Subject: Passive heat sink for our 1U server processor

Hello,

We are building a 1U server around one 95 W processor and need a passive heat sink for it. The chassis fans move the air, so the cooler has no fan of its own. We expect to buy 20,000 a year.

The cooler may take up 105 mm along the air flow, 80 mm across it and 25 mm above the processor's lid. Please keep it under 350 g, because the board carries it in transport. The air arrives at up to 35 °C and 4.6 l/s. We will fit the duct to the cooler's end face, so all of the air goes through it. The processor's lid must stay below 90 °C at full load, day and night.

The lid is 37.5 mm square. Four steel standoffs, centred on it, stand 85 mm apart along the air flow and 48 mm apart across it. They have M3 threads at least 4 mm deep, and their tops lie 2.25 mm below the top of the lid. That height can be off by 0.5 mm either way. Nothing else on the board stands higher than the lid, and a 10 mm circle around each standoff is clear.

The cooler must press on the processor with 150 to 300 N in total over that whole height tolerance. The force must not depend on how hard the installer tightens.

Our technicians change processors in the rack room. They need to release the cooler from above with one ordinary screwdriver and lift it out by hand, and no loose parts may fall onto the board.

Regards

The designer's answer:

**What the brief comes down to**

- Heat: 95 W with 55 K between inlet air and processor lid. The air takes 95 / (0.0046 × 1.15 × 1005) = 18 K of that by the outlet.
- Force: 150 to 300 N on the processor, through four points well outside it, with 0.5 mm of height error either way.
- Service: captive screws, reached from above.

**1. Spreading the heat from a 37.5 mm lid**

A solid copper base is the simple answer. At 94 x 71 x 3 mm it weighs 179 g; with about 175 g of fins and 14 g of screws and springs the cooler reaches 368 g, over the limit. A 70 x 61 mm slab would pass on mass, at 115 + 175 + 22 + 14 = 326 g. But heat that runs to its edge costs up to ln(37/18) / (2π × 390 × 0.003) = 0.1 K/W, or 9 K at 95 W, so the outer fins would work less.

I use a bought copper vapour chamber, 3 mm thick and rated for 150 W. Its lid is 70 x 61 mm and almost equally warm all over. A 36 mm pedestal, 0.5 mm high, meets the processor and keeps the rest of the chamber clear of it.

**2. Thirty-eight thin fins**

Extruded fins of this height want to be about 1 mm thick. With the same air gap, only 27 would fit in 70 mm. Skived fins need a thick solid base, which decision 1 rules out. So the fins are separate strips of half-hard copper, 0.3 mm thick and 18 mm high, at a pitch of 1.88 mm. The gap is 1.58 mm, so 84% of the pitch is open to air. Strip of 0.5 mm would bring the cooler to nearly 400 g.

Aluminium would be lighter, but fin efficiency would fall from about 0.90 to 0.84, and the mass limit allows copper.

The fins have 0.12 m² of surface. At about 60 W/m²K and 0.9 efficiency, the step from fin to air is 95 / (60 × 0.12 × 0.9) = 15 K. That takes all of it as standing on the chamber's lid. Only 0.083 m² does; the rest is fed through the plates and along the fins. Without the rest the step would be 95 / (60 × 0.083 × 0.9) = 21 K.

**3. Pockets for the screws**

The standoffs are 85 mm apart and the screw heads are 7.5 mm across, which makes 92.5 mm. The long fins are 94 mm, so they cover the heads. Eleven fins are only 76 mm long, five near the front and six near the rear, and leave four pockets 9 mm deep.

Five is the fewest at the front: with either outer one long, that fin would run into the 7 mm spring. At the rear, a fin fewer would at best leave the head 0.36 mm from its neighbour, and the screw's own play takes 0.25 mm of that.

**4. Locking the stack without a tool in the gaps**

No tool fits into a 1.58 mm channel, so each fin locks to the one before it by folding its own flanges shut. A full-length foot below and two 7 mm bands on top carry four locks. At each one:

- a flat tongue lies in a window of the fin before it and rests on a sill 0.3 mm below the surface, which sets the height;
- an eye in the tongue sits on a nib, and the tip butts in the window, which sets the pitch.

All flanges point forward. A flat end fin closes the front, and the first fin behind it has longer tongues that turn in over it. The feet form one flat face for solder.

**5. Carrying the screws outside the chamber**

The screws lie outside the chamber. A larger chamber with four holes would need four more vacuum seals. A one-piece frame around it would run into its fill tube. So there are two U-shaped steel plates, 1.5 mm thick, one at each end, with a 31 mm gap for the tube.

Each plate lies between the fins' feet and the chamber's rim, with 0.15 mm of solder above and 0.1 mm below. This keeps it from lifting the fins off the lid.

With its spring 10% over the nominal rate, a screw pulls with up to 1.1 × 61 = 67 N, 5.5 mm outside the rim. If only 15 mm of plate width carried it, the stress would be 67 × 5.5 / (15 × 1.5² / 6) = 66 MPa, under half the 140 MPa that DC01 steel bears at least before it yields.

**6. A force that ignores the screwdriver**

Plain M3 screws at 0.5 N·m would pull about 0.5 / (0.2 × 0.003) = 830 N each. Instead, each screw has a shoulder that seats on the standoff, and a spring under its head sets the force.

The spring is 1 mm music wire, 7 mm across, with four working coils and a rate of 81,500 × 1⁴ / (8 × 6³ × 4) = 11.8 N/mm. From 13.2 mm free it is held at 11 mm by the clip (26 N), and 2.5 mm of travel brings it to 55 N. A height error of 0.5 mm gives 50 to 61 N.

Three coils and 11.7 mm free would give 15.7 N/mm, too stiff for so short a stroke. At the low end, with the pad thinned by 0.2 mm and the springs 10% weak, the four would press with only 0.9 × 4 × 2.5 × 15.7 = 141 N.

An E-clip under the plate keeps the screw captive. In release, the last two turns pull the clip against the plate and raise the cooler 1 mm off the processor.

**How the pieces are made**

- Fins: a progressive die pierces, notches, folds, cuts off and locks them; 760,000 a year justify it. It asks for one strip thickness, bend radii of one thickness and the same locks on both lengths. Inserts change the tongues for the first fin and remove the flanges for the end fin. The locked stack is nickel plated as one.
- Mounting plates: pierced and blanked from strip, tumbled, nickel plated. They are flat, with rounded corners.
- Springs: coiled with closed ends, nickel plated and baked.
- Bought: vapour chamber, shoulder screws with a cross recess, DIN 6799 clips and a 34 x 34 x 0.2 mm phase-change pad.

**Order of assembly**

1. Lock the fins from the front: end fin, first fin, 2 long, 5 short, 20 long, 6 short, 3 long. Turn in the first fin's tongues and plate the stack.
2. Lay the chamber in a fixture, put tin-bismuth paste on its rim and lay both plates on it. Stepped pins locate the plates by their holes and the stack by its pockets.
3. Apply the same paste to the lid and the plates, set the stack on, clamp and reflow below 180 °C. Hotter solder would raise the pressure inside the sealed chamber too far.
4. Put in the springs and screws, and push the clips into their grooves from the side, under the plates.
5. Stick on the pad.

**Check against the brief**

- Size: met. 94 x 71 mm, and 21.7 mm above the processor with the pad, against 105 x 80 x 25.
- Mass: met, about 280 g (fins 175, chamber 70, plates 22, screws and springs 14).
- Lid below 90 °C: to be tested. Air 18 K, fins 15 to 21 K and pad 2 K leave 14 to 20 K for the chamber and the joints. The chamber's share has to come from its maker first.
- Force: not fully shown yet. Over the height tolerance the springs are pressed in by 4.2 to 5.2 mm, and the pad takes up to 0.2 mm off as it melts and thins. Coil springs commonly vary by 10% in force, so the four give 0.9 × 4 × 4.0 × 11.8 = 170 N to 1.1 × 4 × 5.2 × 11.8 = 270 N. The springs' own tolerance and that of the cooler's heights are still to be tested against those margins. The springs' relaxation has to be worked out too: at 61 N the wire carries 8 × 61 × 6 / (π × 1³) = 930 MPa, for years in warm air.
- Independent of tightening: met, once all four shoulders seat.
- Standoffs: met. M3 on 85 x 48 mm, with 3.5 mm of thread in the 4 mm available.
- Clear of the board: met. Only the screws and their 7 mm clips reach below the processor's top, inside the 10 mm circles.
- Service: met for the screwdriver and captive parts. Lifting by the outer fins, at the bands where the locks prop them, is to be tested.
- 20,000 a year: the processes suit it; the die's output is to be tested.

Weak spots I accept, but for the solder, which stays open:

- The locks are tight: they have no play in height or pitch, so the die needs close care.
- The solder above and below the plates carries the clamp force for years and melts low, so its creep needs a test. Before that, its stress under 67 N a screw has to be calculated; if that is too high, the plates need a hold on the chamber that doesn't rely on solder.
- The screw heads clear the short fins by only 0.75 mm.
- Too much power dries out the chamber's wick, which is rated for 150 W. A processor that strong needs another cooler, not just another chamber: air, fins and pad alone would take at least 35 × 150 / 95 = 55 K, all there is.

design.py (build123d, millimetres) builds the pieces and their assembly, and ends with product, the parts list, where each made piece names the folder of its shop programs. Its other words: bodies: what moves as one, the first standing still; joins: how the copies of a body hold; joints: a tree, each at 0 in the pose drawn; stops: copies that meet at the end of a range; springs: their two ends; order: each copy with the way it comes from, and how far; show: about six seconds of the product at work; set: formed after fitting; prop: only held or worked on; hosted: borne by the machine named in part_of; part_of: the larger machine; yearly: how many are made in a year; spec: the ratings, loads, sizes and flows of such a product; tools: tool points with their payload.

FILE: design.py
"""Passive 1U processor heat sink: zipper fins soldered on a vapour chamber, with four sprung screws."""
from build123d import *

LENGTH, WIDTH = 94, 71
NICKEL_UM = 5

# Fins, counted from the front; their flanges point to the front, where a flat end fin closes the stack
FIN_T, FIN_H, PITCH, FINS, SHORT_L = 0.3, 18, 1.88, 38, 76
SHORT_ROWS = [*range(4, 9), *range(29, 35)]             # these leave the four screw pockets
LONG_ROWS = [i for i in range(2, FINS) if i not in SHORT_ROWS]
FOLD_R = FIN_T                                          # inner radius of all bends
FOLD, GAP = FOLD_R + FIN_T, PITCH - FIN_T
BAND_W, RELIEF_W, RELIEF_H = 7, 0.5, 0.9                # top flanges, and the reliefs beside them

# Zipper locks, two above and two below: a flange's tongue lies flush in a window of the flange before it.
# The tongue bears on that fin's sill, which sets the height. Its eye is pressed onto a nib on the sill
# and its tip butts in the window, which sets the pitch.
LOCKS = (-31.5, 31.5)
TONGUE_W, TIP_W, TIP_L = 3.4, 1.6, 0.7
HOOK_H = 1.8                                            # the first fin's tongues, turned in
SLIT = 0.3                                              # beside each tongue: the seam along the bands
TONGUE_L, SIDE_PLAY = 1.1, 0.05                         # length ahead of the nib, and play in the window
NIB_W, EYE_W, SILL_W = 1, 1.6, 2.5
WINDOW = (-TONGUE_W / 2 - SIDE_PLAY, TONGUE_W / 2 + SLIT)

# Mounting plates; the fill tube lies in the gap between them
PLATE_T, PLATE_END, PLATE_GAP, PLATE_R, ARM_R = 1.5, 46.5, 31, 3, 1.5
SOLDER_OVER, SOLDER_UNDER = 0.15, 0.1                   # gaps at the plates, so that the fins seat on the lid
SCREW_X, SCREW_Y = 42.5, 24                             # 85 x 48, the server maker's own pattern, as on its back plate
HOLE_D = 5

# Vapour chamber; the plates bear on its rim
LID_L, LID_W, LID_R = 70, 61, 3
RIM, RIM_T, SEAT_PLAY = 2, 1, 0.25
CHAMBER_T, PEDESTAL, PEDESTAL_H = 3, 36, 0.5
TUBE_D, TUBE_TIP, PINCH_L, PINCH_T = 2.5, 35, 2, 1.2

# Shoulder screws and their springs
HEAD_D, HEAD_H, DOME_H = 7.5, 4, 1.8
RECESS_D, RECESS_W, RECESS_H = 4.2, 0.9, 2.4            # cross recess of size 2, as two tapered slots
SHANK_D, COLLAR_H, TRAVEL = 4.5, 1.2, 2.5               # the shoulder seats on a steel standoff 2.25 under the chip's top
THREAD_D, THREAD_P, THREAD_L = 3, 0.5, 3.5              # ISO metric M3, into that standoff of the server's back plate
GROOVE_D, CLIP_D, CLIP_T = 3.2, 7, 0.6                  # DIN 6799 E-clip
CLIP_MOUTH, CLIP_PLAY = 2.7, 0.05
SPRING_D, WIRE, COILS, SPRING_L = 7, 1, 4, 11
SPRING_FREE = 13.2                                      # 26 N on the clip; 55 N with the screw home, 50 to 61 within 0.5

# Interface pad, and the processor in its socket
PAD, PAD_T, PAD_R = 34, 0.2, 2
CHIP, CHIP_H, WATTS = 37.5, 6, 95

SHANK_L = SPRING_L + PLATE_T + CLIP_T + COLLAR_H        # from the head to the shoulder
BASE_Z = CHIP_H + PAD_T + PEDESTAL_H + CHAMBER_T        # the solder face under the fins
PLATE_Z = BASE_Z - SOLDER_OVER
FRONT_Y = -((FINS - 1) * PITCH + FIN_T) / 2
SCREWS = [(x, y) for x in (-SCREW_X, SCREW_X) for y in (-SCREW_Y, SCREW_Y)]
SEAT_X, SEAT_Y = LID_L / 2 + SEAT_PLAY, LID_W / 2 + SEAT_PLAY
HALF_PLATE = [(SEAT_X, SEAT_Y, LID_R + SEAT_PLAY), (PLATE_GAP / 2, SEAT_Y, ARM_R),
              (PLATE_GAP / 2, WIDTH / 2, ARM_R), (PLATE_END, WIDTH / 2, PLATE_R)]       # x, y, corner radius
PLATE_OUTLINE = HALF_PLATE + [(x, -y, r) for x, y, r in reversed(HALF_PLATE)]
UP, DOWN = (Align.CENTER, Align.MIN), (Align.CENTER, Align.MAX)


def fold(leaf, angle=90, radius=FOLD_R):
    """Bends up a flat leaf that reaches from y = 0 toward -y."""
    axis = Axis((0, 0, FIN_T + radius), (-1, 0, 0))
    with BuildPart() as part:
        revolve(leaf.faces().group_by(Axis.Y)[-1], axis, angle)
        add(leaf.rotate(axis, angle))
    return part.part


def tongue(length, play=0):
    """A flat tongue from y = 0 toward -y; with play, the window that takes it."""
    half = [(TONGUE_W / 2 + play, 0), (TONGUE_W / 2 + play, TIP_L - length), (TIP_W / 2 + play, -length)]
    with BuildPart() as part:
        with BuildSketch():
            Polygon(*[(-x, y) for x, y in half], *reversed(half), align=None)
        extrude(amount=FIN_T)
    return part.part


def flange(length, locks, end):
    """A flat flange from its bend toward -y; each lock has a window at the bend, and an eye and the tongue's end at the edge."""
    eyes = [(x, FOLD_R - GAP - FIN_T / 2) for x in locks]
    with BuildPart() as part:
        with BuildSketch():
            Rectangle(length, GAP - FOLD_R, align=DOWN)
            with Locations([(x + TONGUE_W / 2, 0) for x in locks]):
                Rectangle(SLIT, GAP, align=(Align.MIN, Align.MAX), mode=Mode.SUBTRACT)
            with Locations(eyes):
                Rectangle(TONGUE_W, FIN_T)
        extrude(amount=FIN_T)
        with Locations([(x, FOLD_R - PITCH) for x in locks]):
            add(end)
        with Locations([(x, FOLD_R) for x in locks]):
            add(tongue(TONGUE_L, SIDE_PLAY), mode=Mode.SUBTRACT)
        with BuildSketch():
            with Locations(eyes):
                SlotOverall(EYE_W, FIN_T)
        extrude(amount=FIN_T, mode=Mode.SUBTRACT)
    return part.part


def fin(length, end=None, angle=90, radius=FOLD_R):
    """A fin that lies on its back, its lower edge on y = 0; given its tongues' end, it has a foot and two top flanges."""
    with BuildPart() as part:
        with BuildSketch():
            Rectangle(length, FIN_H, align=UP)
            with Locations([(x, FIN_H) for x in LOCKS]):
                with GridLocations(BAND_W + RELIEF_W, 0, 2, 1):
                    Rectangle(RELIEF_W, RELIEF_H, align=DOWN, mode=Mode.SUBTRACT)
                if end:
                    Rectangle(BAND_W, FOLD, align=DOWN, mode=Mode.SUBTRACT)
            if end:
                Rectangle(length, FOLD, align=UP, mode=Mode.SUBTRACT)
            # Sills and nibs stay straight, inside the windows
            for y, inward, align in ((0, 1, UP), (FIN_H, -1, DOWN)):
                with Locations([(x + sum(WINDOW) / 2, y) for x in LOCKS]):
                    Rectangle(WINDOW[1] - WINDOW[0], RELIEF_H, align=align, mode=Mode.SUBTRACT)
                with Locations([(x, y) for x in LOCKS]):
                    Rectangle(NIB_W, RELIEF_H, align=align)
                with Locations([(x, y + inward * FIN_T) for x in LOCKS]):
                    Rectangle(SILL_W, RELIEF_H, align=align)
        extrude(amount=FIN_T)
        if end:
            with Locations((0, FOLD)):
                add(fold(flange(length, LOCKS, end), angle, radius))
            with Locations([(x, FIN_H - FOLD) for x in LOCKS]):
                add(fold(flange(BAND_W, [0], end), angle, radius).mirror(Plane.XZ))
    return part.part


def make_long_fin():
    return fin(LENGTH, tongue(TONGUE_L))


def make_short_fin():
    return fin(SHORT_L, tongue(TONGUE_L))


def make_first_fin():
    """A long fin whose four tongues, which no window takes, are turned in over the end fin."""
    return fin(LENGTH, fold(tongue(HOOK_H - FOLD)))


def make_end_fin():
    return fin(LENGTH)


def make_mounting_plate():
    """The plate of the +x end, about the sink's middle; its arms reach along the chamber's lid."""
    with BuildPart() as part:
        with BuildSketch() as outline:
            Polygon(*[(x, y) for x, y, _ in reversed(PLATE_OUTLINE)], align=None)
            for x, y, r in PLATE_OUTLINE:
                fillet(outline.vertices().sort_by_distance((x, y))[0], r)
            with Locations((SCREW_X, -SCREW_Y), (SCREW_X, SCREW_Y)):
                Circle(HOLE_D / 2, mode=Mode.SUBTRACT)
        extrude(amount=-PLATE_T)
    return part.part


def make_vapour_chamber():
    """The lid's top lies on z = 0."""
    # A sealed, hollow unit with wicks, posts and water, drawn solid
    with BuildPart() as part:
        with BuildSketch():
            RectangleRounded(LID_L, LID_W, LID_R)
        extrude(amount=-CHAMBER_T)
        with BuildSketch(Plane.XY.offset(-SOLDER_OVER - PLATE_T - SOLDER_UNDER)):
            RectangleRounded(LID_L + 2 * RIM, LID_W + 2 * RIM, LID_R + RIM)
        extrude(amount=-RIM_T)
        with BuildSketch(Plane.XY.offset(-CHAMBER_T)):
            RectangleRounded(PEDESTAL + 2 * PEDESTAL_H, PEDESTAL + 2 * PEDESTAL_H, LID_R)
        extrude(amount=-PEDESTAL_H, taper=45)
        # Fill tube, pinched shut
        seam = Plane(origin=(0, 0, TUBE_D / 2 - CHAMBER_T), x_dir=(1, 0, 0), z_dir=(0, -1, 0))
        with BuildSketch(seam.offset(LID_W / 2)):
            Circle(TUBE_D / 2)
        extrude(amount=TUBE_TIP - PINCH_L - LID_W / 2)
        with BuildSketch(seam.offset(TUBE_TIP - PINCH_L)):
            Circle(TUBE_D / 2)
        with BuildSketch(seam.offset(TUBE_TIP)):
            Ellipse(TUBE_D / 2, PINCH_T / 2)
        loft()
    return part.part


def make_shoulder_screw():
    """The face under the head lies on z = 0."""
    with BuildPart() as part:
        with BuildSketch(Plane.XZ):
            with BuildLine():
                Polyline((HEAD_D / 2, HEAD_H - DOME_H), (HEAD_D / 2, 0), (0, 0), (0, HEAD_H))
                TangentArc((0, HEAD_H), (HEAD_D / 2, HEAD_H - DOME_H), tangent=(1, 0))
            make_face()
            Rectangle(SHANK_D / 2, SHANK_L, align=(Align.MIN, Align.MAX))
            with Locations((GROOVE_D / 2, COLLAR_H - SHANK_L)):
                Rectangle(SHANK_D, CLIP_T + CLIP_PLAY, align=Align.MIN, mode=Mode.SUBTRACT)
            with Locations((0, -SHANK_L)):
                Rectangle(THREAD_D / 2, THREAD_L, align=(Align.MIN, Align.MAX))
        revolve(axis=Axis.Z)
        chamfer(part.edges().sort_by(Axis.Z)[0], THREAD_P / 2)
        # Cross recess
        for wings in (Plane.XZ, Plane.YZ):
            with BuildSketch(wings):
                with Locations((0, HEAD_H)):
                    Trapezoid(RECESS_D, RECESS_H, 60, rotation=180, align=UP)
            extrude(amount=RECESS_W / 2, both=True, mode=Mode.SUBTRACT)
    return part.part


def make_spring():
    with BuildPart() as part:
        with BuildSketch():
            Circle(SPRING_D / 2)
            Circle(SPRING_D / 2 - WIRE, mode=Mode.SUBTRACT)
        extrude(amount=SPRING_L)
    return part.part


def make_clip():
    # An E-clip's three lugs are drawn as one ring
    with BuildPart() as part:
        with BuildSketch():
            Circle(CLIP_D / 2)
            Circle(GROOVE_D / 2, mode=Mode.SUBTRACT)
            Rectangle(CLIP_D, CLIP_MOUTH, align=(Align.MIN, Align.CENTER), mode=Mode.SUBTRACT)
        extrude(amount=CLIP_T)
    return part.part


def square(side, height):
    with BuildPart() as part:
        with BuildSketch():
            RectangleRounded(side, side, PAD_R)
        extrude(amount=height)
    return part.part


def make_thermal_pad():
    return square(PAD, PAD_T)


def make_processor():
    # Lid, package and socket as one block
    return square(CHIP, CHIP_H)


def row(i):
    return Pos(0, FRONT_Y + FIN_T + i * PITCH, BASE_Z) * Rot(90, 0, 0)


if __name__ == "__main__":
    long_fin, short_fin, plate = make_long_fin(), make_short_fin(), make_mounting_plate()
    screw, spring, clip = make_shoulder_screw(), make_spring(), make_clip()
    assembly = Compound(children=[
        Pos(0, 0, BASE_Z) * make_vapour_chamber(),  # Vapour chamber-1
        *[Pos(0, 0, PLATE_Z) * Rot(0, 0, turn) * plate for turn in (180, 0)],  # Mounting plate
        row(0) * make_end_fin(),  # End fin-1
        row(1) * make_first_fin(),  # First fin-1
        *[row(i) * long_fin for i in LONG_ROWS],  # Long fin
        *[row(i) * short_fin for i in SHORT_ROWS],  # Short fin
        *[Pos(x, y, PLATE_Z) * spring for x, y in SCREWS],  # Spring
        *[Pos(x, y, PLATE_Z + SPRING_L) * screw for x, y in SCREWS],  # Shoulder screw
        *[Pos(x, y, PLATE_Z - PLATE_T - CLIP_T) * Rot(0, 0, 180 * (x > 0)) * clip for x, y in SCREWS],  # Clip
        Pos(0, 0, CHIP_H) * make_thermal_pad(),  # Thermal pad-1
        make_processor(),  # Processor-1
    ])

LONG = [f"Long fin-{n + 1}" for n in range(len(LONG_ROWS))]
SHORT = [f"Short fin-{n + 1}" for n in range(len(SHORT_ROWS))]
STACK = ["End fin-1", "First fin-1"] + [name for _, name in sorted(zip(LONG_ROWS + SHORT_ROWS, LONG + SHORT))]
PLATES = ["Mounting plate-1", "Mounting plate-2"]
CORNERS = list(enumerate(SCREWS, 1))
ON_CHAMBER = [name for i, name in enumerate(STACK) if abs(FRONT_Y + i * PITCH - GAP / 2) < LID_W / 2]
FIN_STOCK = {"material": "copper", "finish": "nickel"}  # half-hard C1100 strip

product = {
    "name": "1U vapour chamber CPU heat sink",
    "yearly": 20000,
    "part_of": "1U server",
    "pieces": {
        "Long fin": {"folder": "long_fin", **FIN_STOCK, "set": True},
        "Short fin": {"folder": "short_fin", **FIN_STOCK, "set": True},
        "First fin": {"folder": "first_fin", **FIN_STOCK, "set": True},
        "End fin": {"folder": "end_fin", **FIN_STOCK},
        "Mounting plate": {"folder": "mounting_plate", "material": "steel DC01", "finish": "nickel"},
        "Spring": {"folder": "spring", "material": "spring steel", "finish": "nickel"},  # music wire
        "Vapour chamber": {"bought": f"vapour chamber {LID_L + 2 * RIM} x {LID_W + 2 * RIM} x {CHAMBER_T}, 150 W",
                           "material": "copper", "finish": "nickel", "grams": 70},
        "Shoulder screw": {"bought": f"captive shoulder screw {SHANK_D} x {SHANK_L:.1f}, M{THREAD_D}, cross recess",
                           "material": "steel", "finish": "nickel", "hosted": True,
                           "threads": [{"male": True, "d": THREAD_D, "pitch": THREAD_P,
                                        "from": [0, 0, -SHANK_L], "to": [0, 0, -SHANK_L - THREAD_L]}]},
        "Clip": {"bought": f"DIN6799 {GROOVE_D}"},
        "Thermal pad": {"bought": f"phase-change thermal pad {PAD} x {PAD} x {PAD_T}, 8 W/mK",
                        "finish": "grey plastic", "grams": 0.6},
        "Processor": {"bought": f"processor {WATTS} W in its socket", "finish": "nickel", "grams": 30, "prop": True},
    },
    "bodies": {"sink": ["Vapour chamber-1", *PLATES, *STACK],
               **{f"screw {n}": [f"Shoulder screw-{n}", f"Clip-{n}"] for n, _ in CORNERS}},
    "joins": [
        # Each fin's four eyes are pressed onto the nibs of the fin before it; the locked stack is then plated as one
        *[[front, rear, "crimp"] for front, rear in zip(STACK, STACK[1:])],
        # One reflow with tin-bismuth paste, under 180 C; the fixture nests the chamber, and its four stepped pins
        # locate the plates by their holes and the stack by its pockets
        *[[name, "Vapour chamber-1", "solder"] for name in ON_CHAMBER + PLATES],
        *[[name, plate_name, "solder"] for name in STACK for plate_name in PLATES],
        *[[f"Clip-{n}", f"Shoulder screw-{n}", "snap"] for n, _ in CORNERS],
        ["Thermal pad-1", "Vapour chamber-1", "glue"],  # it sticks by its own tack
        ["Thermal pad-1", "Processor-1", "rests"],
    ],
    # Five turns into the server's standoff give the travel, and the shoulder then seats on that standoff;
    # the two turns before them lower the sink onto the chip. The slide leaves the turning out
    "joints": [{"name": f"screw {n}", "type": "slide", "on": "sink", "moves": f"screw {n}", "at": [x, y, PLATE_Z],
                "axis": [0, 0, -1], "range": [0, TRAVEL]} for n, (x, y) in CORNERS],
    "stops": [{"joint": f"screw {n}", "at": 0, "between": [f"Clip-{n}", PLATES[x > 0]]} for n, (x, y) in CORNERS],
    "springs": [{"copy": f"Spring-{n}", "from": ["sink", [x, y, PLATE_Z]], "to": [f"screw {n}", [x, y, PLATE_Z + SPRING_L]]}
                for n, (x, y) in CORNERS],
    "order": [
        {"group": "stack", "steps": [{"put": [name], "from": [0, 1, 0], "travel": 5} for name in STACK]},
        {"group": "sink", "steps": [
            {"put": ["Vapour chamber-1"]},
            {"put": PLATES, "from": [0, 0, 1], "travel": 10},
            {"put": ["@stack"], "from": [0, 0, 1], "travel": 10},
            {"put": [f"Spring-{n}" for n, _ in CORNERS], "from": [0, 0, 1], "travel": 20},
            {"put": [f"Shoulder screw-{n}" for n, _ in CORNERS], "from": [0, 0, 1], "travel": 25},
            *[{"put": [f"Clip-{n}"], "from": [x / SCREW_X, 0, 0], "travel": 10} for n, (x, y) in CORNERS],
            {"put": ["Thermal pad-1"], "from": [0, 0, -1], "travel": 10}]},
        {"put": ["Processor-1"]},
        {"put": ["@sink"], "from": [0, 0, 1], "travel": 20},
    ],
    "show": [*[{"move": {f"screw {n}": TRAVEL}, "seconds": 1.2} for n in (1, 4, 2, 3)],
             {"move": {f"screw {n}": 0 for n, _ in CORNERS}, "seconds": 1.2}],
    "spec": {
        "size": [LENGTH, WIDTH, None], "watts": WATTS, "grams": 280,
        "mates": [["Shoulder screw-1", "M3"]],
        # The server's duct fits the sink's end of 71 x 21.5, and so sends 4.6 l/s through the fins
        "air": {"in": [-1, 0, 0], "watts": WATTS, "rise": 20, "m_s": 3},
        # The sink is twisted off its pad and lifted by both outer fins at the bands, with the server shut down
        "swap": {"pull": [0, 0, 1], "grip": "End fin-1", "tools": True, "undo": [f"Shoulder screw-{n}" for n, _ in CORNERS]},
    },
}
